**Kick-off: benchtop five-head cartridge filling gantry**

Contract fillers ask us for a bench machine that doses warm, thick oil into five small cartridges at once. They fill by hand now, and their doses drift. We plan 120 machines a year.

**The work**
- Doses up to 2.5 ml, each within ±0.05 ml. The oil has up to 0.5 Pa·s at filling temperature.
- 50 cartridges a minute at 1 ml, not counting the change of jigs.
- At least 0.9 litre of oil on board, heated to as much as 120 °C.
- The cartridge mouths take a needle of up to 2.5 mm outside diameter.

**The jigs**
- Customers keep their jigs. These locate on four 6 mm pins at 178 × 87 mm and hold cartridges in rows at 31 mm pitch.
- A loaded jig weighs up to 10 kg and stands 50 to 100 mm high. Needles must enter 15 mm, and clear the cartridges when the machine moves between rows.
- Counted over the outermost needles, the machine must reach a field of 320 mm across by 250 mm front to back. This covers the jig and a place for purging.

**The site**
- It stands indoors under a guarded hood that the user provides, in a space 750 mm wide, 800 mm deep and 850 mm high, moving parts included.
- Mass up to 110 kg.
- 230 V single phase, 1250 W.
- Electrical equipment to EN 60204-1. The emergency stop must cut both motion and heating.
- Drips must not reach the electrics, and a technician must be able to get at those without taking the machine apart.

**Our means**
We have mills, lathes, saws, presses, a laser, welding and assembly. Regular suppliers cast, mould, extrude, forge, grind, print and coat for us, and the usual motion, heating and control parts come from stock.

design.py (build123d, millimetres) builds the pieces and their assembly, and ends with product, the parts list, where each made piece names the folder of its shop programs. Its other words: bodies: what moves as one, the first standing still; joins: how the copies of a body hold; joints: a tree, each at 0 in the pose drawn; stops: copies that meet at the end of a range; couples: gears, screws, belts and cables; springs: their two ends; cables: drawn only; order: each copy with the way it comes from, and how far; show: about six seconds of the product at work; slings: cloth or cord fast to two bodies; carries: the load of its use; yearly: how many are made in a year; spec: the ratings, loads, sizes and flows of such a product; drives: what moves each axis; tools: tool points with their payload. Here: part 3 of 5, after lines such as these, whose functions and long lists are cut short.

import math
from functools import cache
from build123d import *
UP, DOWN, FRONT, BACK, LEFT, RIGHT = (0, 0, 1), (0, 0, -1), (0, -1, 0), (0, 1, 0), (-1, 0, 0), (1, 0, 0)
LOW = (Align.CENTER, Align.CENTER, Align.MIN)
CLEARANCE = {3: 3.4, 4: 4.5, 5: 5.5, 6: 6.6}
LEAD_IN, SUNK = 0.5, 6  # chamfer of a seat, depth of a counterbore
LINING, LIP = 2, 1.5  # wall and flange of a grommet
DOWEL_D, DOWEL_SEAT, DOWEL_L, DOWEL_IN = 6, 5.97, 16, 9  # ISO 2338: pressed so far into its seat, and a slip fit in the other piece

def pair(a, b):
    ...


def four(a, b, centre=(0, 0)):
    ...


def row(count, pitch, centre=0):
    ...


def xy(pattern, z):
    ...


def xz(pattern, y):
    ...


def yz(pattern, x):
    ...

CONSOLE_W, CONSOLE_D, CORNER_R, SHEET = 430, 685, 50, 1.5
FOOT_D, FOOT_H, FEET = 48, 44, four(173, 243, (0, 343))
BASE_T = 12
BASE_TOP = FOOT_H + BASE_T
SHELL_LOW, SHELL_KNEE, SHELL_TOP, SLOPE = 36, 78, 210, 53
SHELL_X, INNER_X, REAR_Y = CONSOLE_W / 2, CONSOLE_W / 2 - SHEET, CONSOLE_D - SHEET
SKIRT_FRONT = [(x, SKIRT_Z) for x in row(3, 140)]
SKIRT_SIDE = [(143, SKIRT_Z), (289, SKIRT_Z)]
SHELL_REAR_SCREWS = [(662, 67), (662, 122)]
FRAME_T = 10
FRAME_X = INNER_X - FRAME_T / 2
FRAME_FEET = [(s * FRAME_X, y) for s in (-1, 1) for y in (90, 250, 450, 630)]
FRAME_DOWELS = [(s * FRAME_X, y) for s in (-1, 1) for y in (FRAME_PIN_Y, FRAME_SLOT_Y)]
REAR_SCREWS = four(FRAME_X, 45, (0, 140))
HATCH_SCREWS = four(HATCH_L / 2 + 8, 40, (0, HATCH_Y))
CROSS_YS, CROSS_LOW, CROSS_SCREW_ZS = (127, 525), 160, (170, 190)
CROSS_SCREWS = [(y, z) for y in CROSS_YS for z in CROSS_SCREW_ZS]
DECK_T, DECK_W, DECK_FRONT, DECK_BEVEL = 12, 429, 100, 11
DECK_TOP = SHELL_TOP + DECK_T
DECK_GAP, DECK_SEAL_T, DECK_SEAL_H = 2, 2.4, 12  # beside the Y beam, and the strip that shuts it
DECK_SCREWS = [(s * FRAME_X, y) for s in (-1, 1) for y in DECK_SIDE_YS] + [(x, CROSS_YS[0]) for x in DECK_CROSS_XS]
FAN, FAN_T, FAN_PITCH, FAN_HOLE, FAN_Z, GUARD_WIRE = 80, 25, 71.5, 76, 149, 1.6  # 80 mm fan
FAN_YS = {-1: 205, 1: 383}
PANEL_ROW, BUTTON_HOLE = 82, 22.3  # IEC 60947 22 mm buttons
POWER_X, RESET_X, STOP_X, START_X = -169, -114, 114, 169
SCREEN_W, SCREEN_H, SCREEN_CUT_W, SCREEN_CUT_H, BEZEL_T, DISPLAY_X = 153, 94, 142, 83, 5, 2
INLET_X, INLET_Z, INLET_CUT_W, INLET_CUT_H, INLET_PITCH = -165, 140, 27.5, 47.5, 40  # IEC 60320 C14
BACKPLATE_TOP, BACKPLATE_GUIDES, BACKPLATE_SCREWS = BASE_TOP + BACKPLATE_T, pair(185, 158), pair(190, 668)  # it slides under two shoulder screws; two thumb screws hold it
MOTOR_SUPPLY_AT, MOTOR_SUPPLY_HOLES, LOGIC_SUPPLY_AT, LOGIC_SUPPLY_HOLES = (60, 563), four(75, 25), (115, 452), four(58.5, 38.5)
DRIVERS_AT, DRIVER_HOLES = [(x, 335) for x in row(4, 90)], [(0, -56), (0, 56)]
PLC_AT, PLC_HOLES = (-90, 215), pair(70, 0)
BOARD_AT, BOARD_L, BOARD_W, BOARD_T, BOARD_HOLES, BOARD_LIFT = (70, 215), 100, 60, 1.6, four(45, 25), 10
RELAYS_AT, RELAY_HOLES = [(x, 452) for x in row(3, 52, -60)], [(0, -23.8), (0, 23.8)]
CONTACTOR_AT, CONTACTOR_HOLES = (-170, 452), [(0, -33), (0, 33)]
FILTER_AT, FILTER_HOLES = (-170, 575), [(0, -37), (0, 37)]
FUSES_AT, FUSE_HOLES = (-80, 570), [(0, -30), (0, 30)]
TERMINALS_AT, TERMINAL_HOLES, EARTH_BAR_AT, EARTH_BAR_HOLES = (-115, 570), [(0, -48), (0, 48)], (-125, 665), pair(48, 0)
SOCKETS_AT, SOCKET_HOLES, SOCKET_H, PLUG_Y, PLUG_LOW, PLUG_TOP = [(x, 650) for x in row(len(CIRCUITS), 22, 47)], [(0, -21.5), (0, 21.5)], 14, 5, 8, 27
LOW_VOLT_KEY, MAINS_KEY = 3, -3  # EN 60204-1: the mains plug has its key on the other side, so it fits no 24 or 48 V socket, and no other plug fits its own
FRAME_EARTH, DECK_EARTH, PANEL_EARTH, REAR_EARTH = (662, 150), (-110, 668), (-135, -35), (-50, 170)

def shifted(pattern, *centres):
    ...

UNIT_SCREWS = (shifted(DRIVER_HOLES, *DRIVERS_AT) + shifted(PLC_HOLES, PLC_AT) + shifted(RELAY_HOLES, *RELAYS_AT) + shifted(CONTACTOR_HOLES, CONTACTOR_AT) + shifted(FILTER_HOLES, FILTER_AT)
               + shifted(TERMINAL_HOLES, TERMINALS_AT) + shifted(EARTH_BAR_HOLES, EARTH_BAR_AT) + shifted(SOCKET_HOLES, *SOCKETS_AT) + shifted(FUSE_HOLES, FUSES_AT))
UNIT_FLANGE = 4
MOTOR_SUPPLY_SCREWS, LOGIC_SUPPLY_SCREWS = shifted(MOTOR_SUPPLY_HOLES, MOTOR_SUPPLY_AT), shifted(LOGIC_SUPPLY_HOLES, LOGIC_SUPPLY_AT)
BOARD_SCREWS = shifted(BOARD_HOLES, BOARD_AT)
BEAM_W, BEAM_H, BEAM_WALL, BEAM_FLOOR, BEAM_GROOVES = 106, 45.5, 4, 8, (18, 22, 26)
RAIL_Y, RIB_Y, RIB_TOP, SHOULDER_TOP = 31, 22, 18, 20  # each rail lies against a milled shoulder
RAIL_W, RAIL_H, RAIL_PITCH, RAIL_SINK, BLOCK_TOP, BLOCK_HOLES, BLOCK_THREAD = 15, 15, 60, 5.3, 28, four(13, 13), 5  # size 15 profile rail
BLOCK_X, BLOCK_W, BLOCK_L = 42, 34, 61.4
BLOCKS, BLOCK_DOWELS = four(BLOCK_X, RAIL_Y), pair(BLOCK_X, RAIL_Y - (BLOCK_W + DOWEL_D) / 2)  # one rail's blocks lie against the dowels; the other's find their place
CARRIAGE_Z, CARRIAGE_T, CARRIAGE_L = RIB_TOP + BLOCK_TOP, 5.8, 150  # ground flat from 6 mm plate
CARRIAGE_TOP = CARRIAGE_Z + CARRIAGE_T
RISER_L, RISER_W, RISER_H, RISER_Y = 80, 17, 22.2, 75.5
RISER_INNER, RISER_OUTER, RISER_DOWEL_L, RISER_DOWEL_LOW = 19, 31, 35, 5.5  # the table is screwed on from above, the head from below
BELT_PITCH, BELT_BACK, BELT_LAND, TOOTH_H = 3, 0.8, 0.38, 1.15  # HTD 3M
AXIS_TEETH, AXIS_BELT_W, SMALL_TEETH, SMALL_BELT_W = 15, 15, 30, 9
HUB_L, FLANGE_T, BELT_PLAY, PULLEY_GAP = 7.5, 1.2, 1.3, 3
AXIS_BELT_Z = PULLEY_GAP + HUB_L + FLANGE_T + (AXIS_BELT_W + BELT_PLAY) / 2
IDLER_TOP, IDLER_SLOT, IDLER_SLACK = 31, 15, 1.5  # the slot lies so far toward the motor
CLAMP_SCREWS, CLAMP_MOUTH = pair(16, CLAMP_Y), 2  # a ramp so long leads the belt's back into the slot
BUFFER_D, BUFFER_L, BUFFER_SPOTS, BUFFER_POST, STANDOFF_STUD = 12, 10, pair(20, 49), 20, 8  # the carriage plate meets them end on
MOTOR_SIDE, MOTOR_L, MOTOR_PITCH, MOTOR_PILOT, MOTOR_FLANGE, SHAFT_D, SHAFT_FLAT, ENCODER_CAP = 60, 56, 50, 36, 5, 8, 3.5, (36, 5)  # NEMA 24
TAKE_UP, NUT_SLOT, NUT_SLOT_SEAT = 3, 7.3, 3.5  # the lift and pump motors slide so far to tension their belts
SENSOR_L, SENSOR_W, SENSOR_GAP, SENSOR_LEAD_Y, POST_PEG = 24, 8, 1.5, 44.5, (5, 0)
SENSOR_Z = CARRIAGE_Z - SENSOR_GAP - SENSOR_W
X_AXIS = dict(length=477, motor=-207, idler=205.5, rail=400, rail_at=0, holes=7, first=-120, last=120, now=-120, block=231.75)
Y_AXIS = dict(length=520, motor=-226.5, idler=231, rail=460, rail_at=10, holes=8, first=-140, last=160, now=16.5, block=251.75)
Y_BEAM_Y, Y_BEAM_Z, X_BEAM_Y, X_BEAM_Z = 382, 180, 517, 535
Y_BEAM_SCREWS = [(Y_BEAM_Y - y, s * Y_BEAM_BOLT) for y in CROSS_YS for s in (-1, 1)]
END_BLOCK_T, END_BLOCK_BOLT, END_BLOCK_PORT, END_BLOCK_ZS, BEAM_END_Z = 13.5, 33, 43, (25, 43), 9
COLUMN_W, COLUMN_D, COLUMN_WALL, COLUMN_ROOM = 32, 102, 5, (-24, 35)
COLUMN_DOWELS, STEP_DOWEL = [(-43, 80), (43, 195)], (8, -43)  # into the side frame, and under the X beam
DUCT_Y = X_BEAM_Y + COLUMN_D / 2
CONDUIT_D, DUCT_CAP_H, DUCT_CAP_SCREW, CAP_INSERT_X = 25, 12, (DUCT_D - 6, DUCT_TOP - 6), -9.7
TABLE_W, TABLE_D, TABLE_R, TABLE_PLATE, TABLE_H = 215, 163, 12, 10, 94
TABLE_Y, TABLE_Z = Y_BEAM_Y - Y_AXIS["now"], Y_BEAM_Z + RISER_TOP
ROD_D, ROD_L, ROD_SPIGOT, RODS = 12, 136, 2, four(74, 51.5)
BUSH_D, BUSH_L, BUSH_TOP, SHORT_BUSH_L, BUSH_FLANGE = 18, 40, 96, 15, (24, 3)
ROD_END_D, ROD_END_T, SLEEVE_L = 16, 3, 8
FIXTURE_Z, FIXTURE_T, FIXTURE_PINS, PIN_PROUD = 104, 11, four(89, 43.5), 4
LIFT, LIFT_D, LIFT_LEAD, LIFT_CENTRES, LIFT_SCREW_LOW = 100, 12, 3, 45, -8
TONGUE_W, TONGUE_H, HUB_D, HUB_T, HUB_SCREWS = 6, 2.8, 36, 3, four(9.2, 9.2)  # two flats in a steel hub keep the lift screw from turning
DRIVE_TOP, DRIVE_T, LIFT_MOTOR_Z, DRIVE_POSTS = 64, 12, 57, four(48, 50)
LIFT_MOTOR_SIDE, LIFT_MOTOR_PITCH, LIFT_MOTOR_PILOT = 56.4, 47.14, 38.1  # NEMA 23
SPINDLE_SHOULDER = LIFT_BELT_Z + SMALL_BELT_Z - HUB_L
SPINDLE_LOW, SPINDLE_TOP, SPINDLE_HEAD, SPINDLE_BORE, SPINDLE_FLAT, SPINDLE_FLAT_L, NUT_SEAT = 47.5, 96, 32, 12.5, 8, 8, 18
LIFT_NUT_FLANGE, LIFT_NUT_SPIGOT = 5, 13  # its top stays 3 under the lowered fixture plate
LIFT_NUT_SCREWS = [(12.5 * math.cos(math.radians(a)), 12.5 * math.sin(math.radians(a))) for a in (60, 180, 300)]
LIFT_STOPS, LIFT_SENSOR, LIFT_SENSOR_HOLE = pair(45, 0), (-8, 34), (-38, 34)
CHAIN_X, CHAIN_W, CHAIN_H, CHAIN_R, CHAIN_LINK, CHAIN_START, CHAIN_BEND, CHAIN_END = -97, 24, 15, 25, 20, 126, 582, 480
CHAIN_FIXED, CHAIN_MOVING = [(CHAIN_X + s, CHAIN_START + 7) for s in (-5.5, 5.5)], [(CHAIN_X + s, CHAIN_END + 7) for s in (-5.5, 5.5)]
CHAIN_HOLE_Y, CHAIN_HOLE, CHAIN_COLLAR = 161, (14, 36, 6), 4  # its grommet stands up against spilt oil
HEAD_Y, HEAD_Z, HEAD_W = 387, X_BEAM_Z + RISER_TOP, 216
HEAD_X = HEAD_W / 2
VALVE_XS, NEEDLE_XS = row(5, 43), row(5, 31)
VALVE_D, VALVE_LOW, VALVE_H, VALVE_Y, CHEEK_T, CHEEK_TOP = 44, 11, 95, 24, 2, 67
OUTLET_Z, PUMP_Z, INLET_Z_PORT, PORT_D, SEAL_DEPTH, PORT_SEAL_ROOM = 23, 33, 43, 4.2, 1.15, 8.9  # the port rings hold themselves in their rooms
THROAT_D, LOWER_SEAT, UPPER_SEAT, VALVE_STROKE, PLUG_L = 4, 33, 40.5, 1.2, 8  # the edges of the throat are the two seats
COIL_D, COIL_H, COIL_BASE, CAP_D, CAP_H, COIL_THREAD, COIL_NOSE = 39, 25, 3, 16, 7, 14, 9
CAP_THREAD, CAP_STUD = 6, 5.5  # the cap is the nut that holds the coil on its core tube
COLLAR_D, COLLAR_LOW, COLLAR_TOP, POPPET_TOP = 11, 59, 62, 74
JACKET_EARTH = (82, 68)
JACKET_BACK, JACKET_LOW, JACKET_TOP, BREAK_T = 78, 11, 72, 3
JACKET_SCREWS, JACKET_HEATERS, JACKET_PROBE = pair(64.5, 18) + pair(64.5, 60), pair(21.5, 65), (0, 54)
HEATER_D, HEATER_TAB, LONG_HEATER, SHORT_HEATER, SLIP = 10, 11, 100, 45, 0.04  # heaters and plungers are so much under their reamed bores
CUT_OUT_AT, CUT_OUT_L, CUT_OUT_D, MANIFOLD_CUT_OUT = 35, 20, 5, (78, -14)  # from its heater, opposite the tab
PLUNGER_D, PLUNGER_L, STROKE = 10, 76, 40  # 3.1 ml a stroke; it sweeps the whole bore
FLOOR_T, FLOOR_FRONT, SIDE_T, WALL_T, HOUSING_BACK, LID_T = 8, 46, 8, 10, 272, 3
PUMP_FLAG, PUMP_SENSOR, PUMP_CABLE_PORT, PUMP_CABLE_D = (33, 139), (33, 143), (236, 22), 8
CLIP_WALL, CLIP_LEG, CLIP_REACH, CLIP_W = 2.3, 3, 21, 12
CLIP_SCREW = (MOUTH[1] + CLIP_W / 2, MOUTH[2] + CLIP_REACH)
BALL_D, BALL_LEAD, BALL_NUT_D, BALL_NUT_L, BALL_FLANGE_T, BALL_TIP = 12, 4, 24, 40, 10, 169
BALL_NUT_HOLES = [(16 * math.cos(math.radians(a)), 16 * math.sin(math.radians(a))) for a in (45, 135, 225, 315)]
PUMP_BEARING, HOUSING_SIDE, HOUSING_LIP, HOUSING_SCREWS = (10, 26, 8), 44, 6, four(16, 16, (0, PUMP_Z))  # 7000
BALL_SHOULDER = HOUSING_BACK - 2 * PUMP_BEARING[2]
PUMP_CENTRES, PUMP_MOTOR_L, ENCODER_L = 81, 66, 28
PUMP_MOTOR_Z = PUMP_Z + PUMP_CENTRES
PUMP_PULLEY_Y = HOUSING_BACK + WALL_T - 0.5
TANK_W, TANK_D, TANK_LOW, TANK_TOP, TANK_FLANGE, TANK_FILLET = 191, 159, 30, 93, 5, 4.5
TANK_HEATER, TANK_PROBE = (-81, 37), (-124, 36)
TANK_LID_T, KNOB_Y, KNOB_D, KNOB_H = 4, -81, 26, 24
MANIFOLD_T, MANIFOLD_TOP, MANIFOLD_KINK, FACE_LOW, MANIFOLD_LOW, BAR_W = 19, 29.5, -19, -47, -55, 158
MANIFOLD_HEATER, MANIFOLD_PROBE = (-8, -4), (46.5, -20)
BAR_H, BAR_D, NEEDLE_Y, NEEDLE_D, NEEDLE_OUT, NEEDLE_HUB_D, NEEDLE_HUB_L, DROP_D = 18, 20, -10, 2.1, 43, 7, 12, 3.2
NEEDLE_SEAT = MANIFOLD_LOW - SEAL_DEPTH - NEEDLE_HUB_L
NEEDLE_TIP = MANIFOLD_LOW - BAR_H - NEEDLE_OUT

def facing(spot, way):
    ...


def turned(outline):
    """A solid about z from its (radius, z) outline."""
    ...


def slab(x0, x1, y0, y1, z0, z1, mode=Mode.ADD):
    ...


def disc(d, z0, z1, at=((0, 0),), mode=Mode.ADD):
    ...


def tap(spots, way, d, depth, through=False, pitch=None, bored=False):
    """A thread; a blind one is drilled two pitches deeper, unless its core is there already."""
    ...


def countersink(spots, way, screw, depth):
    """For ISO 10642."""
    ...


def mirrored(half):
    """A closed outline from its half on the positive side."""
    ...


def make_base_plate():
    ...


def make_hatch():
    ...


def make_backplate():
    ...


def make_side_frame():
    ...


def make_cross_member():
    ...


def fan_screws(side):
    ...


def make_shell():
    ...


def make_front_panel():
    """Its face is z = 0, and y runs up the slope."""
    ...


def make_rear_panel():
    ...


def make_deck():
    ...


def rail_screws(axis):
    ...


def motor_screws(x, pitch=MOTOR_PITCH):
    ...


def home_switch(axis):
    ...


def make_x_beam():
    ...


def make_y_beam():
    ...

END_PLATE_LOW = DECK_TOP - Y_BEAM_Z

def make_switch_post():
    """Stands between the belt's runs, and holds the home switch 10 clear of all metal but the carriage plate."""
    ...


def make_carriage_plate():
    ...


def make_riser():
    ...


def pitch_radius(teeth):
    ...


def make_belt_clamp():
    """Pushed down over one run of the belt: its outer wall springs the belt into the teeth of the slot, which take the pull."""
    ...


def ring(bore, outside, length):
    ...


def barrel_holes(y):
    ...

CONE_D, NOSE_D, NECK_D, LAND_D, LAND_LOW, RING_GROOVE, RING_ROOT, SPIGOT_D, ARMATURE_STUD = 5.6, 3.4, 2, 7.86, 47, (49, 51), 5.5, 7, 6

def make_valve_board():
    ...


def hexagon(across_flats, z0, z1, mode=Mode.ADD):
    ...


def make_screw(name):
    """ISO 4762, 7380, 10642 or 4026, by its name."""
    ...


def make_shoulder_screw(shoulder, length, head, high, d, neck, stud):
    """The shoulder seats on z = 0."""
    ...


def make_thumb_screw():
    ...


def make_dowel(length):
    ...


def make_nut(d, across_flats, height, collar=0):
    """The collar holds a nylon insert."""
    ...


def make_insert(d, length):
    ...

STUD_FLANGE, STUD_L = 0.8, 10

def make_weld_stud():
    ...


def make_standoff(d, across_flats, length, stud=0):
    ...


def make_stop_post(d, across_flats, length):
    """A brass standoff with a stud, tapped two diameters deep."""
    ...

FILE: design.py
def make_deck_seal():
    with BuildPart() as strip:
        Box(Y_AXIS["length"] + 1, DECK_SEAL_T, DECK_SEAL_H, align=(Align.CENTER, Align.MIN, Align.MAX))
    return strip.part


def make_bearing(size, inner):
    bore, outside, wide = size
    split = bore + 0.32 * (outside - bore)
    return ring(bore, split, wide) if inner else ring(split + 0.1, outside, wide)


def make_foot():
    with BuildPart() as foot:
        add(turned([(0, 0), (FOOT_D / 2 - 3, 0), (FOOT_D / 2, 3), (FOOT_D / 2 - 3, FOOT_H), (4, FOOT_H), (4, FOOT_H + BASE_T), (0, FOOT_H + BASE_T)]))
    return foot.part


def make_buffer():
    with BuildPart() as buffer:
        disc(BUFFER_D, 0, BUFFER_L)
        disc(4, -7, 0)
    return buffer.part


def rail_section(wide, high, play=0):
    w, n = wide / 2 + play, 0.37 * wide + play
    return mirrored([(w, -play), (w, 0.45 * high), (n, 0.58 * high), (n, 0.68 * high), (w, 0.8 * high), (w, high + play)])


def make_rail(wide, high, length, holes, pitch, screw, sunk):
    with BuildPart() as rail:
        with BuildSketch(Plane.YZ):
            Polygon(*rail_section(wide, high), align=None)
        extrude(amount=length / 2, both=True)
        spots = [(x, 0) for x in row(holes, pitch)]
        disc(screw + 0.5, 0, high, spots, Mode.SUBTRACT)
        disc(1.5 * screw + 1.5, high - sunk, high, spots, Mode.SUBTRACT)
    return rail.part


def make_guide_block(rail, wide, length, gap, top, holes, screw, deep):
    with BuildPart() as block:
        slab(-0.33 * length, 0.33 * length, -wide / 2, wide / 2, gap, top)
        slab(-length / 2, length / 2, 0.5 - wide / 2, wide / 2 - 0.5, gap, top - 1)  # end caps and wipers
        with BuildSketch(Plane.YZ):
            Polygon(*rail_section(*rail, 0.08), align=None)
        extrude(amount=length / 2, both=True, mode=Mode.SUBTRACT)
        disc(screw, top - deep, top, holes, Mode.SUBTRACT)
    return block.part


def make_motor(side, length, pitch, pilot, encoder=0, cap=None):
    """Stepper: its flange on z = 0, its leads toward +y. Its encoder lies in a housing, or under a flat cap."""
    corners = four(pitch / 2, pitch / 2)
    with BuildPart() as motor:
        slab(-side / 2, side / 2, -side / 2, side / 2, -length, 0)
        chamfer(motor.edges().filter_by(Axis.Z), 3)
        with BuildSketch(Plane.XY.offset(-MOTOR_FLANGE)):  # room for the screw heads
            with Locations(*four(pitch / 2 + 5, pitch / 2 + 5)):
                RectangleRounded(19.6, 19.6, 4.5)
        extrude(amount=-length, mode=Mode.SUBTRACT)
        with BuildSketch(Plane.XY.offset(-10)):  # the laminations lie a little under the end caps
            Rectangle(side + 2, side + 2)
            Rectangle(side - 1, side - 1, mode=Mode.SUBTRACT)
        extrude(amount=24 - length, mode=Mode.SUBTRACT)
        if encoder:
            with BuildSketch(Plane.XY.offset(-length)):
                Rectangle(side - 2, side - 22)
                Rectangle(side - 22, side - 2)
                Circle(side / 2 - 2.5)
            extrude(amount=-encoder)
        if cap:
            disc(cap[0], -length - cap[1], -length)
        disc(pilot, 0, 1.6)
        disc(5, -MOTOR_FLANGE, 0, corners, Mode.SUBTRACT)
        disc(SHAFT_D + 0.1, 6 - length, 1.6, mode=Mode.SUBTRACT)
        disc(0.62 * side, 14 - length, -10, mode=Mode.SUBTRACT)
    return motor.part


def make_rotor(side, length, out):
    with BuildPart() as rotor:
        disc(SHAFT_D, 7 - length, out)
        chamfer(rotor.edges().group_by(Axis.Z)[-1], LEAD_IN)
        disc(0.62 * side - 0.4, 14.1 - length, -10.1)
        slab(SHAFT_FLAT, SHAFT_D, -SHAFT_D, SHAFT_D, 3, out, Mode.SUBTRACT)
    return rotor.part


def toothed(teeth):
    r, step = pitch_radius(teeth), 2 * math.pi / teeth
    flank = [(-1.15, r - BELT_LAND - 0.02), (-0.6, r - BELT_LAND - 1.3), (0.6, r - BELT_LAND - 1.3), (1.15, r - BELT_LAND - 0.02)]
    return [(radius * math.cos(a := math.pi / 2 + (k + 0.5) * step + u / r), radius * math.sin(a)) for k in range(teeth) for u, radius in flank]


def pulley_hub(bore):
    return bore + 8


def make_pulley(teeth, belt, bore, hub=True, flanges=True, set_screw=HUB_L / 2):
    """The hub's end on z = 0, its set screw toward +x at this height."""
    flange, low = 2 * pitch_radius(teeth) + 3.4, HUB_L + FLANGE_T
    with BuildPart() as pulley:
        with BuildSketch(Plane.XY.offset(low)):
            Polygon(*toothed(teeth), align=None)
        extrude(amount=belt + BELT_PLAY)
        if flanges:
            disc(flange, HUB_L, low)
            disc(flange, low + belt + BELT_PLAY, low + belt + BELT_PLAY + FLANGE_T)
        if hub:
            disc(pulley_hub(bore), 0, low)
        if set_screw:
            with Locations(facing((0, 0, set_screw), RIGHT)):
                Cylinder(2, flange, align=LOW, mode=Mode.SUBTRACT)
        disc(bore, 0, 2 * low + belt, mode=Mode.SUBTRACT)
    return pulley.part


def make_idler_sleeve():
    """The inner rings and spacer of the idler's two bearings."""
    low = PULLEY_GAP + HUB_L
    with BuildPart() as sleeve:
        disc(8, BEAM_FLOOR, IDLER_TOP)
        disc(11, BEAM_FLOOR, low - 0.1)
        disc(11, 2 * AXIS_BELT_Z - low + 0.1, IDLER_TOP)
        disc(5.05, BEAM_FLOOR, IDLER_TOP, mode=Mode.SUBTRACT)
    return sleeve.part


def make_belt(teeth, centres, wide):
    """Round two equal pulleys, at the origin and at x = centres."""
    r = pitch_radius(teeth)

    def along(s, h):
        run, s = divmod(s, centres + math.pi * r)
        a, way = max(s - centres, 0) / r, 1 - 2 * run
        return centres / 2 + way * (min(s, centres) - centres / 2 + (r + h) * math.sin(a)), way * (r + h) * math.cos(a)

    tooth = [(-1, -BELT_LAND), (-0.5, -BELT_LAND - TOOTH_H), (0.5, -BELT_LAND - TOOTH_H), (1, -BELT_LAND)]
    inside = [along((k + 0.5) * BELT_PITCH + u, h) for k in range(round(2 * centres / BELT_PITCH) + teeth) for u, h in tooth]
    with BuildPart() as belt:
        with BuildSketch() as back:
            SlotCenterPoint((centres / 2, 0), (0, 0), 2 * (r + BELT_BACK))
        extrude(Face(back.wire().moved(Pos(0, 0, -wide / 2)), [Wire.make_polygon(xy(inside, -wide / 2))]), amount=wide, dir=UP)
    return belt.part


def make_home_switch():
    """Inductive; its screw at the origin, its face on top, its lead toward -x."""
    with BuildPart() as switch:
        slab(-SENSOR_L / 2 - 4, SENSOR_L / 2 - 4, -SENSOR_W / 2, SENSOR_W / 2, 0, SENSOR_W)
        disc(3.2, 0, SENSOR_W, mode=Mode.SUBTRACT)
        disc(6, 4, SENSOR_W, mode=Mode.SUBTRACT)
    return switch.part


def make_rod(length, lower_thread=0):
    with BuildPart() as rod:
        disc(ROD_D, -length, 0)
        chamfer(rod.edges().filter_by(GeomType.CIRCLE), LEAD_IN)
        disc(5, -14, 0, mode=Mode.SUBTRACT)
        if lower_thread:
            disc(lower_thread, -length, 12 - length, mode=Mode.SUBTRACT)
    return rod.part


def make_bush(length, flange=None):
    """Its top on z = 0."""
    with BuildPart() as bush:
        disc(BUSH_D, -length, 0)
        if flange:
            disc(flange[0], -length, flange[1] - length)
        disc(ROD_D + 0.04, -length, 0, mode=Mode.SUBTRACT)
    return bush.part


LIFT_NUT_LOW = SPINDLE_TOP - LIFT_NUT_SPIGOT


def make_lift_screw():
    top = FIXTURE_Z + TONGUE_H
    with BuildPart() as screw:
        disc(LIFT_D, LIFT_SCREW_LOW, top)
        chamfer(screw.edges().group_by(Axis.Z)[0], 1.5)
        for s in (-1, 1):
            slab(-LIFT_D, LIFT_D, s * TONGUE_W / 2, s * LIFT_D, FIXTURE_Z, top, Mode.SUBTRACT)
        disc(4, top - 13, top, mode=Mode.SUBTRACT)
    return screw.part


def make_lift_nut():
    top = SPINDLE_TOP + LIFT_NUT_FLANGE
    with BuildPart() as nut:
        disc(SPINDLE_HEAD, SPINDLE_TOP, top)
        disc(NUT_SEAT - 0.05, LIFT_NUT_LOW, SPINDLE_TOP)
        disc(LIFT_D + 0.1, LIFT_NUT_LOW, top, mode=Mode.SUBTRACT)
        countersink(xy(LIFT_NUT_SCREWS, top), UP, 3, LIFT_NUT_FLANGE)
    return nut.part


BALL_END, LOCK_NUT_L = 45, 7


def make_ball_screw():
    """Its shoulder on z = 0, its drive end toward +z."""
    journal = 2 * PUMP_BEARING[2] + LOCK_NUT_L + 1
    with BuildPart() as screw:
        disc(BALL_D, BALL_TIP - BALL_SHOULDER, 0)
        disc(PUMP_BEARING[0], 0, journal)
        disc(SHAFT_D, journal, BALL_END)
        slab(SHAFT_FLAT, SHAFT_D, -SHAFT_D, SHAFT_D, journal + 2, BALL_END, Mode.SUBTRACT)
    return screw.part


def make_ball_nut():
    """The flange's seat on z = 0, the body below."""
    with BuildPart() as nut:
        disc(40, 0, BALL_FLANGE_T)
        slab(-20, 20, -15, 15, 0, BALL_FLANGE_T, Mode.INTERSECT)
        disc(BALL_NUT_D, BALL_FLANGE_T - BALL_NUT_L, 0)
        disc(BALL_D + 0.1, -BALL_NUT_L, BALL_FLANGE_T, mode=Mode.SUBTRACT)
        disc(CLEARANCE[4], 0, BALL_FLANGE_T, BALL_NUT_HOLES, Mode.SUBTRACT)
    return nut.part


def make_plunger():
    with BuildPart() as plunger:
        disc(PLUNGER_D - SLIP, -PLUNGER_L, 0)
        chamfer(plunger.edges().group_by(Axis.Z)[0], 1)
        for s in (-1, 1):  # spanner flats on its steel end
            slab(s * 4, s * PLUNGER_D, -PLUNGER_D, PLUNGER_D, -8, -2, Mode.SUBTRACT)
        disc(5, -12, 0, mode=Mode.SUBTRACT)
    return plunger.part


CORE_D, CORE_TOP = 18, 16  # the armature, and its top over the valve block, dropped

def make_valve_coil():
    top = COIL_BASE + COIL_H
    with BuildPart() as coil:
        disc(COIL_D, COIL_BASE, top)
        fillet(coil.edges().filter_by(GeomType.CIRCLE), 1.2)
        for z in (COIL_BASE + 0.3 * COIL_H, COIL_BASE + 0.7 * COIL_H):
            with Locations((0, 0, z)):
                Torus(COIL_D / 2, 0.3, mode=Mode.SUBTRACT)
        disc(COIL_D - 3, 0, COIL_BASE)
        disc(COIL_THREAD, -COIL_NOSE, 0)
        disc(CAP_THREAD, top, top + CAP_STUD)
        disc(6.1, -COIL_NOSE, 2, mode=Mode.SUBTRACT)
        disc(CORE_D + 0.1, 2, CORE_TOP + VALVE_STROKE + 0.3, mode=Mode.SUBTRACT)
        disc(3.1, 2, top + CAP_STUD, mode=Mode.SUBTRACT)
    return coil.part


def make_valve_cap():
    top = COIL_BASE + COIL_H
    with BuildPart() as cap:
        disc(CAP_D, top, top + CAP_H)
        fillet(cap.edges().group_by(Axis.Z)[-1], 1)
        disc(COIL_D - 6, top, top + 0.6)
        disc(CAP_THREAD, top, top + CAP_STUD + 0.5, mode=Mode.SUBTRACT)
    return cap.part


def make_armature():
    """A screwdriver holds it by its tail while the stem is screwed in."""
    low, tail = POPPET_TOP - VALVE_H, COIL_BASE + COIL_H + CAP_STUD - 2
    with BuildPart() as armature:
        disc(CORE_D, 3, CORE_TOP)
        disc(6, low, 3)
        disc(4, low - ARMATURE_STUD, low)
        disc(3, CORE_TOP, tail)
        slab(-2, 2, -0.3, 0.3, tail - 1, tail, Mode.SUBTRACT)
    return armature.part


KNOB_FOOT, KNOB_NECK, KNOB_RIM, KNOB_WAIST = (7, 3), (4.5, 11), (16, 19), 6  # radius and height of foot and neck; heights of the rim and of the neck's start


def make_knob():
    with BuildPart() as knob:
        with BuildSketch(Plane.XZ):
            with BuildLine():
                Polyline((0, KNOB_H), (0, 0), (KNOB_FOOT[0], 0), KNOB_FOOT, (KNOB_NECK[0], KNOB_WAIST), KNOB_NECK, (KNOB_D / 2, KNOB_RIM[0]), (KNOB_D / 2, KNOB_RIM[1]))
                TangentArc((0, KNOB_H), (KNOB_D / 2, KNOB_RIM[1]), tangent=(1, 0))
            make_face()
        revolve(axis=Axis.Z)
        tap([(0, 0, 0)], DOWN, 5, 10)
    return knob.part


def make_needle():
    with BuildPart() as needle:
        disc(NEEDLE_HUB_D, NEEDLE_SEAT, NEEDLE_SEAT + NEEDLE_HUB_L)
        disc(NEEDLE_D, NEEDLE_TIP, NEEDLE_SEAT)
        disc(1.6, NEEDLE_TIP, MANIFOLD_LOW, mode=Mode.SUBTRACT)
        disc(DROP_D, NEEDLE_SEAT + 3, MANIFOLD_LOW, mode=Mode.SUBTRACT)
    return needle.part


def make_heater(length):
    """Its tab lies on z = 0 and points to +x."""
    with BuildPart() as heater:
        disc(HEATER_D - SLIP, -length, 5)
        with BuildSketch():
            SlotCenterPoint((HEATER_TAB / 2, 0), (0, 0), 7)
        extrude(amount=1)
        disc(3.2, 0, 1, [(HEATER_TAB, 0)], Mode.SUBTRACT)
    return heater.part


def make_cut_out():
    """Its lug lies on z = 0, and its leads leave toward +x."""
    with BuildPart() as cut_out:
        with BuildSketch():
            SlotCenterPoint((4, 0), (0, 0), 6)
        extrude(amount=1)
        slab(4, CUT_OUT_L, -CUT_OUT_D / 2, CUT_OUT_D / 2, 0, CUT_OUT_D)
        disc(3.2, 0, 1, mode=Mode.SUBTRACT)
    return cut_out.part


PROBE_OUT = 20


def make_probe():
    with BuildPart() as probe:
        disc(5, -8, 0)
        hexagon(8, 0, 4)
        disc(4.5, 4, PROBE_OUT)
    return probe.part


def make_chain():
    """Origin: on the deck, under the middle of the chain, at y = 0."""
    mid, half, wall = CHAIN_H / 2 + CHAIN_R, CHAIN_W / 2, 2.5
    with BuildPart() as chain:
        with BuildSketch(Plane.YZ.offset(half - wall)):
            with Locations((CHAIN_BEND, mid)):
                Circle(mid)
                Circle(mid - CHAIN_H, mode=Mode.SUBTRACT)
                Rectangle(2 * mid, 2 * mid, align=(Align.MAX, Align.CENTER), mode=Mode.SUBTRACT)
            with Locations((CHAIN_BEND, 0)):
                Rectangle(CHAIN_BEND - CHAIN_START - 14, CHAIN_H, align=(Align.MAX, Align.MIN))
            with Locations((CHAIN_BEND, 2 * mid)):
                Rectangle(CHAIN_BEND - CHAIN_END - 14, CHAIN_H, align=(Align.MAX, Align.MAX))
            Polygon((CHAIN_START, 0), (CHAIN_START + 14, 0), (CHAIN_START + 14, CHAIN_H), (CHAIN_START, 2), align=None)
            Polygon((CHAIN_END, 2 * mid), (CHAIN_END, 2 * mid - 2), (CHAIN_END + 14, 2 * mid - CHAIN_H), (CHAIN_END + 14, 2 * mid), align=None)
        extrude(amount=wall)
        mirror(about=Plane.YZ)
        links = [Location((0, y, mid)) for y in range(CHAIN_BEND - CHAIN_LINK, CHAIN_START + 14, -CHAIN_LINK)]
        links += [Location((0, CHAIN_BEND, mid), (a, 0, 0)) for a in range(0, 181, 45)]
        links += [Location((0, y, mid), (180, 0, 0)) for y in range(CHAIN_BEND - CHAIN_LINK, CHAIN_END + 20, -CHAIN_LINK)]
        with Locations(*links):
            slab(-half + 1, half - 1, -4, 4, CHAIN_H - mid - 2, CHAIN_H - mid - 0.5)
        with Locations(*[link for link in links if link.position.Y > CHAIN_HOLE_Y + 24]):
            slab(-half + 1, half - 1, -4, 4, 0.5 - mid, 2 - mid)
        slab(-half, half, CHAIN_START, CHAIN_START + 14, 0, 2)
        slab(-half, half, CHAIN_END, CHAIN_END + 14, 2 * mid - 2, 2 * mid)
        disc(3.2, 0, 2, shifted(CHAIN_FIXED, (-CHAIN_X, 0)), Mode.SUBTRACT)
        disc(3.2, 2 * mid - 2, 2 * mid, shifted(CHAIN_MOVING, (-CHAIN_X, 0)), Mode.SUBTRACT)
    return chain.part


def make_fan_frame():
    with BuildPart() as frame:
        with BuildSketch():
            RectangleRounded(FAN, FAN, 4)
            Circle(FAN_HOLE / 2, mode=Mode.SUBTRACT)
        extrude(amount=FAN_T)
        slab(-FAN / 2, FAN / 2, -2, 2, FAN_T - 3, FAN_T)
        slab(-2, 2, -FAN / 2, FAN / 2, FAN_T - 3, FAN_T)
        disc(32, FAN_T - 3, FAN_T)
        disc(3, 6, FAN_T)
        disc(CLEARANCE[4], 0, FAN_T, four(FAN_PITCH / 2, FAN_PITCH / 2), Mode.SUBTRACT)
    return frame.part


def make_fan_wheel():
    with BuildPart() as wheel:
        disc(32, 3, FAN_T - 3.1)
        with PolarLocations(25, 7):
            with Locations(Location((0, 0, 12), (50, 0, 0))):
                Box(22, 20, 1)
        disc(3.1, 5.9, FAN_T, mode=Mode.SUBTRACT)
    return wheel.part


def make_fan_guard():
    """Wire rings on four legs with eyes."""
    with BuildPart() as guard:
        for radius in range(10, 39, 7):
            with Locations((0, 0, 1.3 * GUARD_WIRE)):
                Torus(radius, GUARD_WIRE / 2)
        reach = FAN_PITCH / math.sqrt(2)
        with PolarLocations(0, 4, 45):
            slab(9, reach, -GUARD_WIRE / 2, GUARD_WIRE / 2, 0, GUARD_WIRE)
        disc(8, 0, GUARD_WIRE, four(FAN_PITCH / 2, FAN_PITCH / 2))
        disc(CLEARANCE[4], 0, GUARD_WIRE, four(FAN_PITCH / 2, FAN_PITCH / 2), Mode.SUBTRACT)
    return guard.part


def make_button_body(bezel, high, cap, deep):
    """The bezel seats on z = 0; barrel and contact block lie behind the panel."""
    with BuildPart() as body:
        disc(bezel, 0, high)
        chamfer(body.edges().group_by(Axis.Z)[-1], min(1.5, high / 2))
        disc(22, -14, 0)
        slab(-8, 8, -7, 7, -deep, -14)
        disc(cap + 0.2, high - 8, high, mode=Mode.SUBTRACT)
    return body.part


def make_button_cap(cap, high):
    with BuildPart() as button:
        disc(cap, high - 8, high + 0.5)
        fillet(button.edges().group_by(Axis.Z)[-1], 0.8)
    return button.part


def make_stop_head():
    with BuildPart() as head:
        add(turned([(0, 3), (10, 3), (10, 17), (18, 19), (20, 21), (20, 28), (18.5, 30.5), (17, 31), (0, 31)]))
        with BuildSketch(Plane.XY.offset(31)):  # moulded arrows
            with PolarLocations(0, 3):
                SlotArc(CenterArc((0, 0), 11.5, 0, 70), 2.5)
            with PolarLocations(11.5, 3):
                RegularPolygon(3.8, 3, rotation=-90)
        extrude(amount=-0.5, mode=Mode.SUBTRACT)
    return head.part


def make_screen():
    with BuildPart() as screen:
        with BuildSketch():
            RectangleRounded(SCREEN_W, SCREEN_H, 5)
        extrude(amount=BEZEL_T)
        chamfer(screen.edges().group_by(Axis.Z)[-1], 1.5)
        with BuildSketch():
            RectangleRounded(SCREEN_CUT_W, SCREEN_CUT_H, 2)
        extrude(amount=-24)
        with BuildSketch(Plane.XY.offset(BEZEL_T)):
            with Locations((DISPLAY_X, 2)):
                Polygon(*mirrored([(56.5, -36.5), (56.5, 36.5), (22, 36.5), (16, 31)]), align=None)
            with Locations(*[(64.5, y) for y in row(3, 13, -3)]):
                Rectangle(3, 1.2)
        extrude(amount=-0.6, mode=Mode.SUBTRACT)
        slab(DISPLAY_X - 50, DISPLAY_X + 50, -27, 30, BEZEL_T - 3, BEZEL_T, Mode.SUBTRACT)
        disc(3, -24, -14, SCREEN_CLAMP_SCREWS, Mode.SUBTRACT)
    return screen.part


SCREEN_CLAMP_SCREWS = pair(62, 0)


def make_display():
    with BuildPart() as display:
        slab(DISPLAY_X - 50, DISPLAY_X + 50, -27, 30, BEZEL_T - 3, BEZEL_T - 1)
    return display.part


def make_screen_clamp():
    """Draws the touchscreen against the panel from behind."""
    x = SCREEN_CUT_W / 2 + 2
    with BuildPart() as clamp:
        slab(SCREEN_CLAMP_SCREWS[1][0] - 5, x + 3, -8, 8, -26, -24)
        slab(x, x + 3, -8, 8, -24, -SHEET)
        disc(3.4, -26, -24, SCREEN_CLAMP_SCREWS[1:], Mode.SUBTRACT)
    return clamp.part


def make_inlet():
    with BuildPart() as inlet:
        with BuildSketch():
            RectangleRounded(31, 51.5, 2)
            SlotOverall(50, 12)
        extrude(amount=3)
        slab(-13.5, 13.5, -23.5, 23.5, -28, 0)
        slab(-12, 12, -20, -4, -14, 3, Mode.SUBTRACT)
        slab(-9, 9, 9, 21, 3, 6)
        countersink(xy(pair(INLET_PITCH / 2, 0), 3), UP, 3, 3)
    return inlet.part


def make_supply(length, wide, high, holes, screw):
    with BuildPart() as supply:
        Box(length, wide, high, align=LOW)
        slab(-length / 2, 14 - length / 2, 6 - wide / 2, wide / 2 - 6, high - 14, high, Mode.SUBTRACT)  # over the terminals
        with Locations(*[(x, 0, high) for x in row(10, 9, 10)]):
            Box(4, wide - 30, 2, mode=Mode.SUBTRACT)
        disc(screw, 0, screw + 1, holes, Mode.SUBTRACT)
    return supply.part


def make_unit(wide, length, high, holes, terminals=8):
    """An electrical unit on a flange, with a step for its terminals along each long side."""
    along_x = bool(holes[0][0])
    reach = abs(holes[0][0] or holes[0][1])
    with BuildPart() as unit:
        with Locations(Rot(0, 0, 90 * along_x)):
            slab(-wide / 2, wide / 2, -length / 2, length / 2, 0, UNIT_FLANGE)
            slab(-wide / 2, wide / 2, 5 - reach, reach - 5, 0, 0.6 * high)
            slab(terminals - wide / 2, wide / 2 - terminals, 5 - reach, reach - 5, 0, high)
        disc(CLEARANCE[4], 0, UNIT_FLANGE, holes, Mode.SUBTRACT)
    return unit.part


def plug_body(key, play, top, mode=Mode.ADD):
    slab(-6.5 - play, 6.5 + play, PLUG_Y - 10 - play, PLUG_Y + 9 + play, PLUG_LOW, top, mode)
    slab(key - 1 - play, key + 1 + play, PLUG_Y, PLUG_Y + 10.5 + play, PLUG_LOW, top, mode)  # its key


def make_socket(key):
    with BuildPart() as socket:
        slab(-8, 8, -26, 26, 0, UNIT_FLANGE)
        slab(-8, 8, -17, 17, 0, SOCKET_H)
        plug_body(key, 0.05, SOCKET_H, Mode.SUBTRACT)
        disc(CLEARANCE[4], 0, UNIT_FLANGE, SOCKET_HOLES, Mode.SUBTRACT)
    return socket.part


def make_plug(key):
    with BuildPart() as plug:
        plug_body(key, 0, PLUG_TOP)
    return plug.part


def make_grommet(wide, high, radius, length, collar=LIP):
    """Its flange lies on z = 0, and its neck lines a hole of this size."""
    with BuildPart() as grommet:
        for more, amount in ((LIP, collar), (0, -length)):
            with BuildSketch():
                RectangleRounded(wide + 2 * more, high + 2 * more, radius + more)
                RectangleRounded(wide - 2 * LINING, high - 2 * LINING, radius - LINING, mode=Mode.SUBTRACT)
            extrude(amount=amount)
    return grommet.part


def make_round_grommet(hole, length):
    r = hole / 2
    return turned([(r - LINING, -length), (r, -length), (r, 0), (r + LIP, 0), (r + LIP, LIP), (r - LINING, LIP)])


def make_conduit_clip():
    """Its screw at the origin, its legs on z = 0, the conduit along y."""
    r = CONDUIT_D / 2 + CLIP_WALL
    with BuildPart() as clip:
        with BuildSketch(Plane.XZ):
            with Locations((-CLIP_REACH, 0)):
                Rectangle(CLIP_REACH + 6, CLIP_LEG, align=Align.MIN)
            with Locations((-CLIP_REACH, r)):
                Circle(r)
                Circle(CONDUIT_D / 2, mode=Mode.SUBTRACT)
        extrude(amount=CLIP_W / 2, both=True)
        disc(5.3, 0, CLIP_LEG, mode=Mode.SUBTRACT)
    return clip.part


# ================================================================ places
WORLD = Location()
PANEL = Location(Plane((0, SHEET, SHELL_KNEE), x_dir=RIGHT, z_dir=(0, -math.sin(math.radians(SLOPE)), math.cos(math.radians(SLOPE)))))
PANEL_OUT = (0, -math.sin(math.radians(SLOPE)), math.cos(math.radians(SLOPE)))
PANEL_IN_WAY = tuple(-v for v in PANEL_OUT)
SCREEN = PANEL * Pos(0, PANEL_ROW)
Y_BEAM, X_BEAM = Pos(0, Y_BEAM_Y, Y_BEAM_Z) * Rot(0, 0, -90), Pos(0, X_BEAM_Y, X_BEAM_Z)
MODULES = [(Y_BEAM, Y_AXIS), (X_BEAM, X_AXIS)]  # the Y module's copies come first
CARRIAGES = [place * Pos(axis["now"], 0) for place, axis in MODULES]
TABLE, HEAD = Pos(0, TABLE_Y, TABLE_Z), Pos(X_AXIS["now"], HEAD_Y, HEAD_Z)
SIDES = ((-1, LEFT), (1, RIGHT))
FANS = [Location(Plane((s * INNER_X, FAN_YS[s], FAN_Z), x_dir=BACK, z_dir=(-s, 0, 0))) for s, way in SIDES]
INLET = Location(Plane((INLET_X, CONSOLE_D, INLET_Z), x_dir=LEFT, z_dir=BACK))
DUCT = Pos(SHELL_X + COLUMN_W / 2, DUCT_Y, 0)


def phase(teeth, centres):
    """The turn at which a belt's second pulley meets its teeth."""
    return Rot(0, 0, 360 / teeth * (centres / BELT_PITCH % 1))


LIFT_DRIVE = TABLE * Pos(0, -LIFT_CENTRES, LIFT_MOTOR_Z) * Rot(0, 0, 90)
SPINDLE_PULLEY = TABLE * Pos(0, 0, SPINDLE_SHOULDER + HUB_L) * Rot(0, 0, 90) * Rot(180, 0, 0)
PUMP_DRIVE = HEAD * Location(Plane((0, HOUSING_BACK, PUMP_MOTOR_Z), x_dir=DOWN, z_dir=BACK))
BALL_AXIS = HEAD * Location(Plane((0, 0, PUMP_Z), x_dir=DOWN, z_dir=BACK)) * phase(SMALL_TEETH, PUMP_CENTRES)
AXIS_MOTORS = [place * Pos(axis["motor"], 0) for place, axis in MODULES]
MOTORS = [(motor, MOTOR_PITCH) for motor in AXIS_MOTORS] + [(LIFT_DRIVE, LIFT_MOTOR_PITCH), (PUMP_DRIVE, MOTOR_PITCH)]
MOTOR_PULLEYS, SCREW_PULLEY = [LIFT_DRIVE * Pos(0, 0, PULLEY_GAP), PUMP_DRIVE * Pos(0, 0, PUMP_PULLEY_Y - HOUSING_BACK)], BALL_AXIS * Pos(0, 0, PUMP_PULLEY_Y)
AXIS_PULLEYS = [motor * Pos(0, 0, PULLEY_GAP) for motor in AXIS_MOTORS]
SWITCHES = [place * Pos(*home_switch(axis), SENSOR_Z) for place, axis in MODULES] + [TABLE * Pos(*LIFT_SENSOR, TABLE_H), HEAD * Pos(*PUMP_SENSOR, FLOOR_T) * Rot(0, 0, -90)]
BARRELS = [HEAD * Location(Plane(spot, x_dir=RIGHT, z_dir=BACK)) for spot in barrel_holes(VALVE_D)]
VALVES = [HEAD * Pos(x, VALVE_Y) for x in VALVE_XS]
LONG_HEATERS = [HEAD * Location(Plane((HEAD_X, *MANIFOLD_HEATER), x_dir=UP, z_dir=RIGHT)), HEAD * Location(Plane((TANK_W / 2, *TANK_HEATER), x_dir=FRONT, z_dir=RIGHT))]
SHORT_HEATERS = [HEAD * Pos(x, y, JACKET_TOP) * Rot(0, 0, 180 * (x > 0)) for x, y in JACKET_HEATERS]
CUT_OUTS = [HEAD * Location(Plane(xz([MANIFOLD_CUT_OUT], 0)[0], x_dir=RIGHT, z_dir=BACK))] + [heater * Pos(-CUT_OUT_AT, 0) for heater in LONG_HEATERS[1:] + SHORT_HEATERS]
PROBES = [HEAD * facing((*JACKET_PROBE, JACKET_TOP), UP), HEAD * facing(xz([MANIFOLD_PROBE], 0)[0], BACK), HEAD * facing((TANK_W / 2, *TANK_PROBE), RIGHT)]
STUDS = [SCREEN * Location(Plane((*PANEL_EARTH, -SHEET), x_dir=BACK, z_dir=DOWN)), Location(Plane(xz([REAR_EARTH], REAR_Y)[0], x_dir=DOWN, z_dir=FRONT))]
TAG_T, LOCK_T = 0.8, 0.5
EARTH_FACES = [Location(Plane((FRAME_T - INNER_X, *FRAME_EARTH), x_dir=FRONT, z_dir=RIGHT)), Location(Plane((*DECK_EARTH, SHELL_TOP), x_dir=FRONT, z_dir=DOWN)),
               *[stud * Pos(0, 0, STUD_FLANGE) for stud in STUDS], HEAD * Pos(*JACKET_EARTH, JACKET_TOP)]  # masked from the coat
EARTHS = [face * Pos(0, 0, LOCK_T) for face in EARTH_FACES]
CLIP = HEAD * Location(Plane((HEAD_X, *CLIP_SCREW), x_dir=UP, z_dir=RIGHT))
BUFFER_FEET = [(place * facing((s * (axis["block"] - END_BLOCK_T / 2), y, z), (-s, 0, 0)), axis["block"] - (END_BLOCK_T + CARRIAGE_L) / 2 - abs(axis[end]) - BUFFER_L)
               for place, axis in MODULES for s, end in ((-1, "first"), (1, "last")) for y, z in BUFFER_SPOTS]  # each with the length of its post
DOWELS = ([facing(spot, UP) for spot in xy(FRAME_DOWELS, BASE_TOP) + [(0, y, Y_BEAM_Z) for y in CROSS_YS]]
          + [facing(spot, way) for s, way in SIDES for spot in yz(shifted(COLUMN_DOWELS, (X_BEAM_Y, 0)), s * INNER_X)]
          + [facing(spot, UP) for spot in xy(pair(SHELL_X + STEP_DOWEL[0], X_BEAM_Y + STEP_DOWEL[1]), X_BEAM_Z)])
ROD_TOP, STOP_ROD_L, SLEEVE_Z = FIXTURE_Z + ROD_SPIGOT, ROD_L - ROD_END_T, BUSH_TOP - SHORT_BUSH_L - SLEEVE_L

SCREWS = {
    "Frame screw": "ISO10642 M4x20", "Hatch screw": "ISO7380 M4x8", "Motor supply screw": "ISO10642 M4x8", "Logic supply screw": "ISO10642 M3x8",
    "Unit screw": "ISO4762 M4x8", "Earth screw": "ISO7380 M4x8", "Lift flag": "ISO7380 M3x5", "Cap screw": "ISO7380 M3x25", "Board screw": "ISO4762 M3x6", "Cross screw": "ISO10642 M5x20",
    "Shell screw": "ISO7380 M4x8", "Fan screw": "ISO7380 M4x35", "Inlet screw": "ISO10642 M3x10", "Screen screw": "ISO4762 M3x10", "Deck screw": "ISO10642 M4x20", "End plate screw": "ISO4762 M3x20",
    "Y cover screw": "ISO10642 M3x16", "Beam screw": "ISO10642 M5x20", "Rail screw": "ISO4762 M4x20", "Motor screw": "ISO4762 M4x12", "Idler screw": "ISO7380 M5x40", "Switch screw": "ISO4762 M3x10",
    "Switch post screw": "ISO4762 M3x40", "Block screw": "ISO4762 M4x10", "Clamp screw": "ISO10642 M4x12", "Table screw": "ISO4762 M5x40", "Head screw": "ISO4762 M5x35", "Column bolt": "ISO4762 M5x35",
    "Column screw": "ISO7380 M4x16", "End block screw": "ISO4762 M4x45", "X cover screw": "ISO7380 M4x10", "Duct screw": "ISO4762 M4x10", "Clip screw": "ISO7380 M5x10", "Chain screw": "ISO7380 M3x8",
    "Tray pin": "ISO4762 M3x10", "Shelf screw": "ISO7380 M4x10", "Post screw": "ISO10642 M5x20", "Upper spacer screw": "ISO10642 M4x16", "Lower spacer screw": "ISO4762 M4x20", "Retainer screw": "ISO10642 M3x8",
    "Lift nut screw": "ISO10642 M3x12", "Hub screw": "ISO10642 M3x8", "Tongue screw": "ISO7380 M4x12", "Rod end screw": "ISO10642 M4x12", "Fixture screw": "ISO10642 M5x20", "Set screw": "ISO4026 M4x5",
    "Spindle set screw": "ISO4026 M4x4", "Floor screw": "ISO10642 M3x16", "Side screw": "ISO10642 M3x20", "Top screw": "ISO10642 M3x10", "Side cover screw": "ISO7380 M3x6",
    "Pump rail screw": "ISO4762 M3x10", "Push screw": "ISO4762 M3x8", "Flag screw": "ISO4762 M4x6", "Ball nut screw": "ISO4762 M4x20", "Housing screw": "ISO4762 M4x20",
    "Belt cover screw": "ISO4762 M3x25", "Jacket screw": "ISO4762 M5x40", "Valve block screw": "ISO4762 M5x45", "Long face screw": "ISO10642 M4x35", "Short face screw": "ISO10642 M4x16",
    "Needle bar screw": "ISO4762 M4x20", "Tank screw": "ISO7380 M3x12", "Heater screw": "ISO7380 M3x6", "Heater plug": "ISO4026 M8x8", "Knob screw": "ISO10642 M5x16",
}


def make_earth_tag():
    with BuildPart() as tag:
        disc(8, 0, TAG_T)
        slab(0, 10, -1.5, 1.5, 0, TAG_T)
        slab(6, 12, -2, 2, 0, 4)
        disc(4.3, 0, TAG_T, mode=Mode.SUBTRACT)
    return tag.part


def each(places, piece):
    return [place * piece for place in places]


def spots_on(place, spots, way=UP):
    return [place * facing(spot, way) for spot in spots]


def on_backplate(centres):
    return [Pos(*centre, BACKPLATE_TOP) for centre in centres]


def screws(name, *places):
    return each([place for group in places for place in group], make_screw(SCREWS[name]))


if __name__ == "__main__":
    assembly = Compound(children=[
        WORLD * make_base_plate(),  # Base plate-1
        *each([Pos(*spot) for spot in FEET], make_foot()),  # Foot
        *each([Pos(s * FRAME_X, 0) for s, way in SIDES], make_side_frame()),  # Side frame
        *screws("Frame screw", spots_on(WORLD, xy(FRAME_FEET, FOOT_H), DOWN)),  # Frame screw
        *each([Pos(0, y) for y in CROSS_YS], make_cross_member()),  # Cross member
        *screws("Cross screw", *[spots_on(WORLD, yz(CROSS_SCREWS, s * INNER_X), way) for s, way in SIDES]),  # Cross screw
        *each([place * Pos(0, 0, -DOWEL_IN) for place in DOWELS], dowel := make_dowel(DOWEL_L)),  # Dowel
        WORLD * make_hatch(),  # Hatch-1
        *screws("Hatch screw", spots_on(WORLD, xy(HATCH_SCREWS, FOOT_H - SHEET), DOWN)),  # Hatch screw
        WORLD * make_backplate(),  # Backplate-1
        *each(spots_on(WORLD, xy(BACKPLATE_GUIDES, BASE_TOP)), make_shoulder_screw(5, 6, 9, 4, 4, (3, 2), 8)),  # Backplate guide
        *each(on_backplate(BACKPLATE_SCREWS), make_thumb_screw()),  # Backplate screw
        *each(on_backplate([MOTOR_SUPPLY_AT]), make_supply(240, 115, 41, MOTOR_SUPPLY_HOLES, 4)),  # Motor supply
        *each(on_backplate([LOGIC_SUPPLY_AT]), make_supply(159, 97, 30, LOGIC_SUPPLY_HOLES, 3)),  # Logic supply
        *screws("Motor supply screw", spots_on(WORLD, xy(MOTOR_SUPPLY_SCREWS, BASE_TOP), DOWN)),  # Motor supply screw
        *screws("Logic supply screw", spots_on(WORLD, xy(LOGIC_SUPPLY_SCREWS, BASE_TOP), DOWN)),  # Logic supply screw
        *each(on_backplate(DRIVERS_AT), make_unit(76, 120, 34, DRIVER_HOLES)),  # Stepper driver
        *each(on_backplate([PLC_AT]), make_unit(90, 150, 44, PLC_HOLES, 14)),  # PLC
        *each(on_backplate(RELAYS_AT), make_unit(45, 60, 23, RELAY_HOLES)),  # Heater relay
        *each(on_backplate([FUSES_AT]), make_unit(26, 70, 30, FUSE_HOLES)),  # Fuse block
        *each(on_backplate([CONTACTOR_AT]), make_unit(45, 78, 70, CONTACTOR_HOLES)),  # Contactor
        *each(on_backplate([FILTER_AT]), make_unit(50, 85, 30, FILTER_HOLES)),  # Mains filter
        *each(on_backplate([TERMINALS_AT]), make_unit(30, 106, 18, TERMINAL_HOLES)),  # Terminal strip
        *each(on_backplate([EARTH_BAR_AT]), make_unit(12, 106, 12, EARTH_BAR_HOLES, 2)),  # Earth bar
        *each(on_backplate(SOCKETS_AT[:1]), make_socket(MAINS_KEY)),  # Mains socket
        *each(on_backplate(SOCKETS_AT[:1]), make_plug(MAINS_KEY)),  # Mains plug
        *each(on_backplate(SOCKETS_AT[1:]), make_socket(LOW_VOLT_KEY)),  # Socket
        *each(on_backplate(SOCKETS_AT[1:]), make_plug(LOW_VOLT_KEY)),  # Plug
        *screws("Unit screw", spots_on(WORLD, xy(UNIT_SCREWS, BACKPLATE_TOP + UNIT_FLANGE))),  # Unit screw
        *each(EARTH_FACES, ring(4.3, 8, LOCK_T)),  # Earth washer
        *each(EARTHS, make_earth_tag()),  # Earth tag
        *screws("Earth screw", [tag * Pos(0, 0, TAG_T) for tag in EARTHS[:2] + EARTHS[4:]]),  # Earth screw
        *each(STUDS, make_weld_stud()),  # Earth stud
        *each([tag * Pos(0, 0, TAG_T) for tag in EARTHS[2:4]], m4_nut := make_nut(4, 7, 3.2, 1.8)),  # Earth nut
        *each(on_backplate(BOARD_SCREWS), make_standoff(3, 5.5, BOARD_LIFT, 5)),  # Board standoff
        Pos(*BOARD_AT, BACKPLATE_TOP + BOARD_LIFT) * make_valve_board(),  # Valve board-1
        *screws("Board screw", spots_on(WORLD, xy(BOARD_SCREWS, BACKPLATE_TOP + BOARD_LIFT + BOARD_T))),  # Board screw
        WORLD * make_shell(),  # Shell-1
        PANEL * make_front_panel(),  # Front panel-1
        WORLD * make_rear_panel(),  # Rear panel-1
        *screws("Shell screw", spots_on(WORLD, xz(SKIRT_FRONT, 0), FRONT), *[spots_on(WORLD, yz(SKIRT_SIDE + SHELL_REAR_SCREWS, s * SHELL_X), way) for s, way in SIDES], spots_on(WORLD, xz(REAR_SCREWS, CONSOLE_D), BACK)),  # Shell screw
        SCREEN * make_screen(),  # Touchscreen-1
        SCREEN * make_display(),  # Display-1
        *each([SCREEN, SCREEN * Rot(0, 0, 180)], make_screen_clamp()),  # Screen clamp
        *screws("Screen screw", spots_on(SCREEN, xy(SCREEN_CLAMP_SCREWS, -26), DOWN)),  # Screen screw
        SCREEN * Pos(POWER_X, 0) * make_button_body(26, 2, 17, 34),  # Power switch-1
        SCREEN * Pos(POWER_X, 0) * make_button_cap(17, 2),  # Power button-1
        SCREEN * Pos(RESET_X, 0) * make_button_body(30, 10, 23, 42),  # Reset switch-1
        SCREEN * Pos(RESET_X, 0) * make_button_cap(23, 10),  # Reset button-1
        SCREEN * Pos(START_X, 0) * make_button_body(30, 10, 23, 42),  # Start switch-1
        SCREEN * Pos(START_X, 0) * make_button_cap(23, 10),  # Start button-1
        SCREEN * Pos(STOP_X, 0) * make_button_body(34, 11, 20, 44),  # Stop switch-1
        SCREEN * Pos(STOP_X, 0) * make_stop_head(),  # Stop button-1
        *each([SCREEN * Pos(x, 0, -SHEET - 4) for x in (POWER_X, RESET_X, STOP_X, START_X)], make_nut(22, 27, 4)),  # Panel nut
        *each(FANS, make_fan_frame()),  # Fan
        *each(FANS, make_fan_wheel()),  # Fan wheel
        *each([fan * Pos(0, 0, -SHEET) * Rot(180, 0, 0) for fan in FANS], make_fan_guard()),  # Fan guard
        *screws("Fan screw", *[spots_on(WORLD, yz(fan_screws(s), s * (SHELL_X + GUARD_WIRE)), way) for s, way in SIDES]),  # Fan screw
        *each([fan * Pos(*spot, FAN_T) for fan in FANS for spot in four(FAN_PITCH / 2, FAN_PITCH / 2)], m4_nut),  # Fan nut
        INLET * make_inlet(),  # Mains inlet-1
        *screws("Inlet screw", spots_on(INLET, xy(pair(INLET_PITCH / 2, 0), 3))),  # Inlet screw
        *each(spots_on(INLET, xy(pair(INLET_PITCH / 2, 0), -SHEET), DOWN), m3_nut := make_nut(3, 5.5, 2.4, 1.6)),  # Inlet nut
        WORLD * make_deck(),  # Deck-1
        *screws("Deck screw", spots_on(WORLD, xy(DECK_SCREWS, DECK_TOP))),  # Deck screw
        *each([Y_BEAM * Rot(0, 0, turn) * Pos(0, BEAM_W / 2, END_PLATE_LOW + 1) for turn in (0, 180)], make_deck_seal()),  # Deck seal
        Pos(CHAIN_X, CHAIN_HOLE_Y, DECK_TOP) * make_grommet(*CHAIN_HOLE, DECK_T, CHAIN_COLLAR),  # Deck grommet-1

        Y_BEAM * make_y_beam(),  # Y beam-1
        X_BEAM * make_x_beam(),  # X beam-1
        *screws("Beam screw", spots_on(Y_BEAM, xy(Y_BEAM_SCREWS, BEAM_FLOOR))),  # Beam screw
        *each([Y_BEAM * Pos(Y_AXIS["rail_at"], s * RAIL_Y, RIB_TOP) for s in (-1, 1)], make_rail(RAIL_W, RAIL_H, Y_AXIS["rail"], Y_AXIS["holes"], RAIL_PITCH, 4, RAIL_SINK)),  # Y rail

        *each([X_BEAM * Pos(X_AXIS["rail_at"], s * RAIL_Y, RIB_TOP) for s in (-1, 1)], make_rail(RAIL_W, RAIL_H, X_AXIS["rail"], X_AXIS["holes"], RAIL_PITCH, 4, RAIL_SINK)),  # X rail
        *screws("Rail screw", *[spots_on(place, xy(rail_screws(axis), RIB_TOP + RAIL_H - RAIL_SINK)) for place, axis in MODULES]),  # Rail screw
        *each([CARRIAGES[0] * Pos(*spot, RIB_TOP) for spot in BLOCKS], guide_block := make_guide_block((RAIL_W, RAIL_H), BLOCK_W, BLOCK_L, 4.3, BLOCK_TOP, BLOCK_HOLES, 4, BLOCK_THREAD)),  # Y block
        *each([CARRIAGES[1] * Pos(*spot, RIB_TOP) for spot in BLOCKS], guide_block),  # X block
        *each(AXIS_MOTORS, make_motor(MOTOR_SIDE, MOTOR_L, MOTOR_PITCH, MOTOR_PILOT, cap=ENCODER_CAP)),  # Axis motor
        *each(AXIS_MOTORS, make_rotor(MOTOR_SIDE, MOTOR_L, 21)),  # Axis rotor
        *screws("Motor screw", *[spots_on(motor, xy(motor_screws(0, pitch), -MOTOR_FLANGE), DOWN) for motor, pitch in MOTORS]),  # Motor screw
        *each([motor * Pos(*spot, NUT_SLOT_SEAT) for motor, pitch in MOTORS[2:] for spot in motor_screws(0, pitch)], make_nut(4, 7, 3.2)),  # Motor nut
        *each(AXIS_PULLEYS, make_pulley(AXIS_TEETH, AXIS_BELT_W, SHAFT_D)),  # Axis pulley
        *each([place * Pos(axis["idler"], 0, PULLEY_GAP) * phase(AXIS_TEETH, axis["idler"] - axis["motor"]) for place, axis in MODULES], make_pulley(AXIS_TEETH, AXIS_BELT_W, 8.1, hub=False, set_screw=None)),  # Idler
        *each([place * Pos(axis["idler"], 0) for place, axis in MODULES], make_idler_sleeve()),  # Idler sleeve
        *screws("Idler screw", *[spots_on(place, [(axis["idler"], 0, 0)], DOWN) for place, axis in MODULES]),  # Idler screw
        *each([place * Pos(axis["idler"], 0, IDLER_TOP) for place, axis in MODULES], make_nut(5, 8, 4.7, 1.5)),  # Idler nut
        Y_BEAM * Pos(Y_AXIS["motor"], 0, AXIS_BELT_Z) * make_belt(AXIS_TEETH, Y_AXIS["idler"] - Y_AXIS["motor"], AXIS_BELT_W),  # Y belt-1
        X_BEAM * Pos(X_AXIS["motor"], 0, AXIS_BELT_Z) * make_belt(AXIS_TEETH, X_AXIS["idler"] - X_AXIS["motor"], AXIS_BELT_W),  # X belt-1
        *each([foot for foot, post in BUFFER_FEET if post], make_stop_post(4, 7, BUFFER_POST)),  # Buffer post
        *each([foot * Pos(0, 0, post) for foot, post in BUFFER_FEET], make_buffer()),  # Buffer
        *each([place * Pos(*home_switch(axis)) for place, axis in MODULES], make_switch_post()),  # Switch post
        *each(SWITCHES, make_home_switch()),  # Home switch
        *screws("Switch post screw", [switch * Pos(0, 0, 4) for switch in SWITCHES[:2]]),  # Switch post screw
        *screws("Switch screw", [switch * Pos(0, 0, 4) for switch in SWITCHES[2:]]),  # Switch screw
        *each(CARRIAGES, make_carriage_plate()),  # Carriage plate
        *screws("Block screw", *[spots_on(carriage, xy(shifted(BLOCK_HOLES, *BLOCKS), CARRIAGE_TOP)) for carriage in CARRIAGES]),  # Block screw
        *each([carriage * Pos(*spot, CARRIAGE_TOP - DOWEL_L) for carriage in CARRIAGES for spot in BLOCK_DOWELS], dowel),  # Block dowel
        *each(CARRIAGES, make_belt_clamp()),  # Belt clamp
        *each([carriage * Pos(*spot, CARRIAGE_Z) for carriage in CARRIAGES for spot in CLAMP_SCREWS], make_insert(4, 6)),  # Clamp insert
        *screws("Clamp screw", *[spots_on(carriage, xy(CLAMP_SCREWS, CARRIAGE_TOP)) for carriage in CARRIAGES]),  # Clamp screw
        *each(risers := [carriage * Pos(0, s * RISER_Y, CARRIAGE_TOP) for carriage in CARRIAGES for s in (-1, 1)], make_riser()),  # Riser
        *each([riser * Pos(0, 0, -RISER_DOWEL_LOW) for riser in risers], make_dowel(RISER_DOWEL_L)),  # Riser dowel
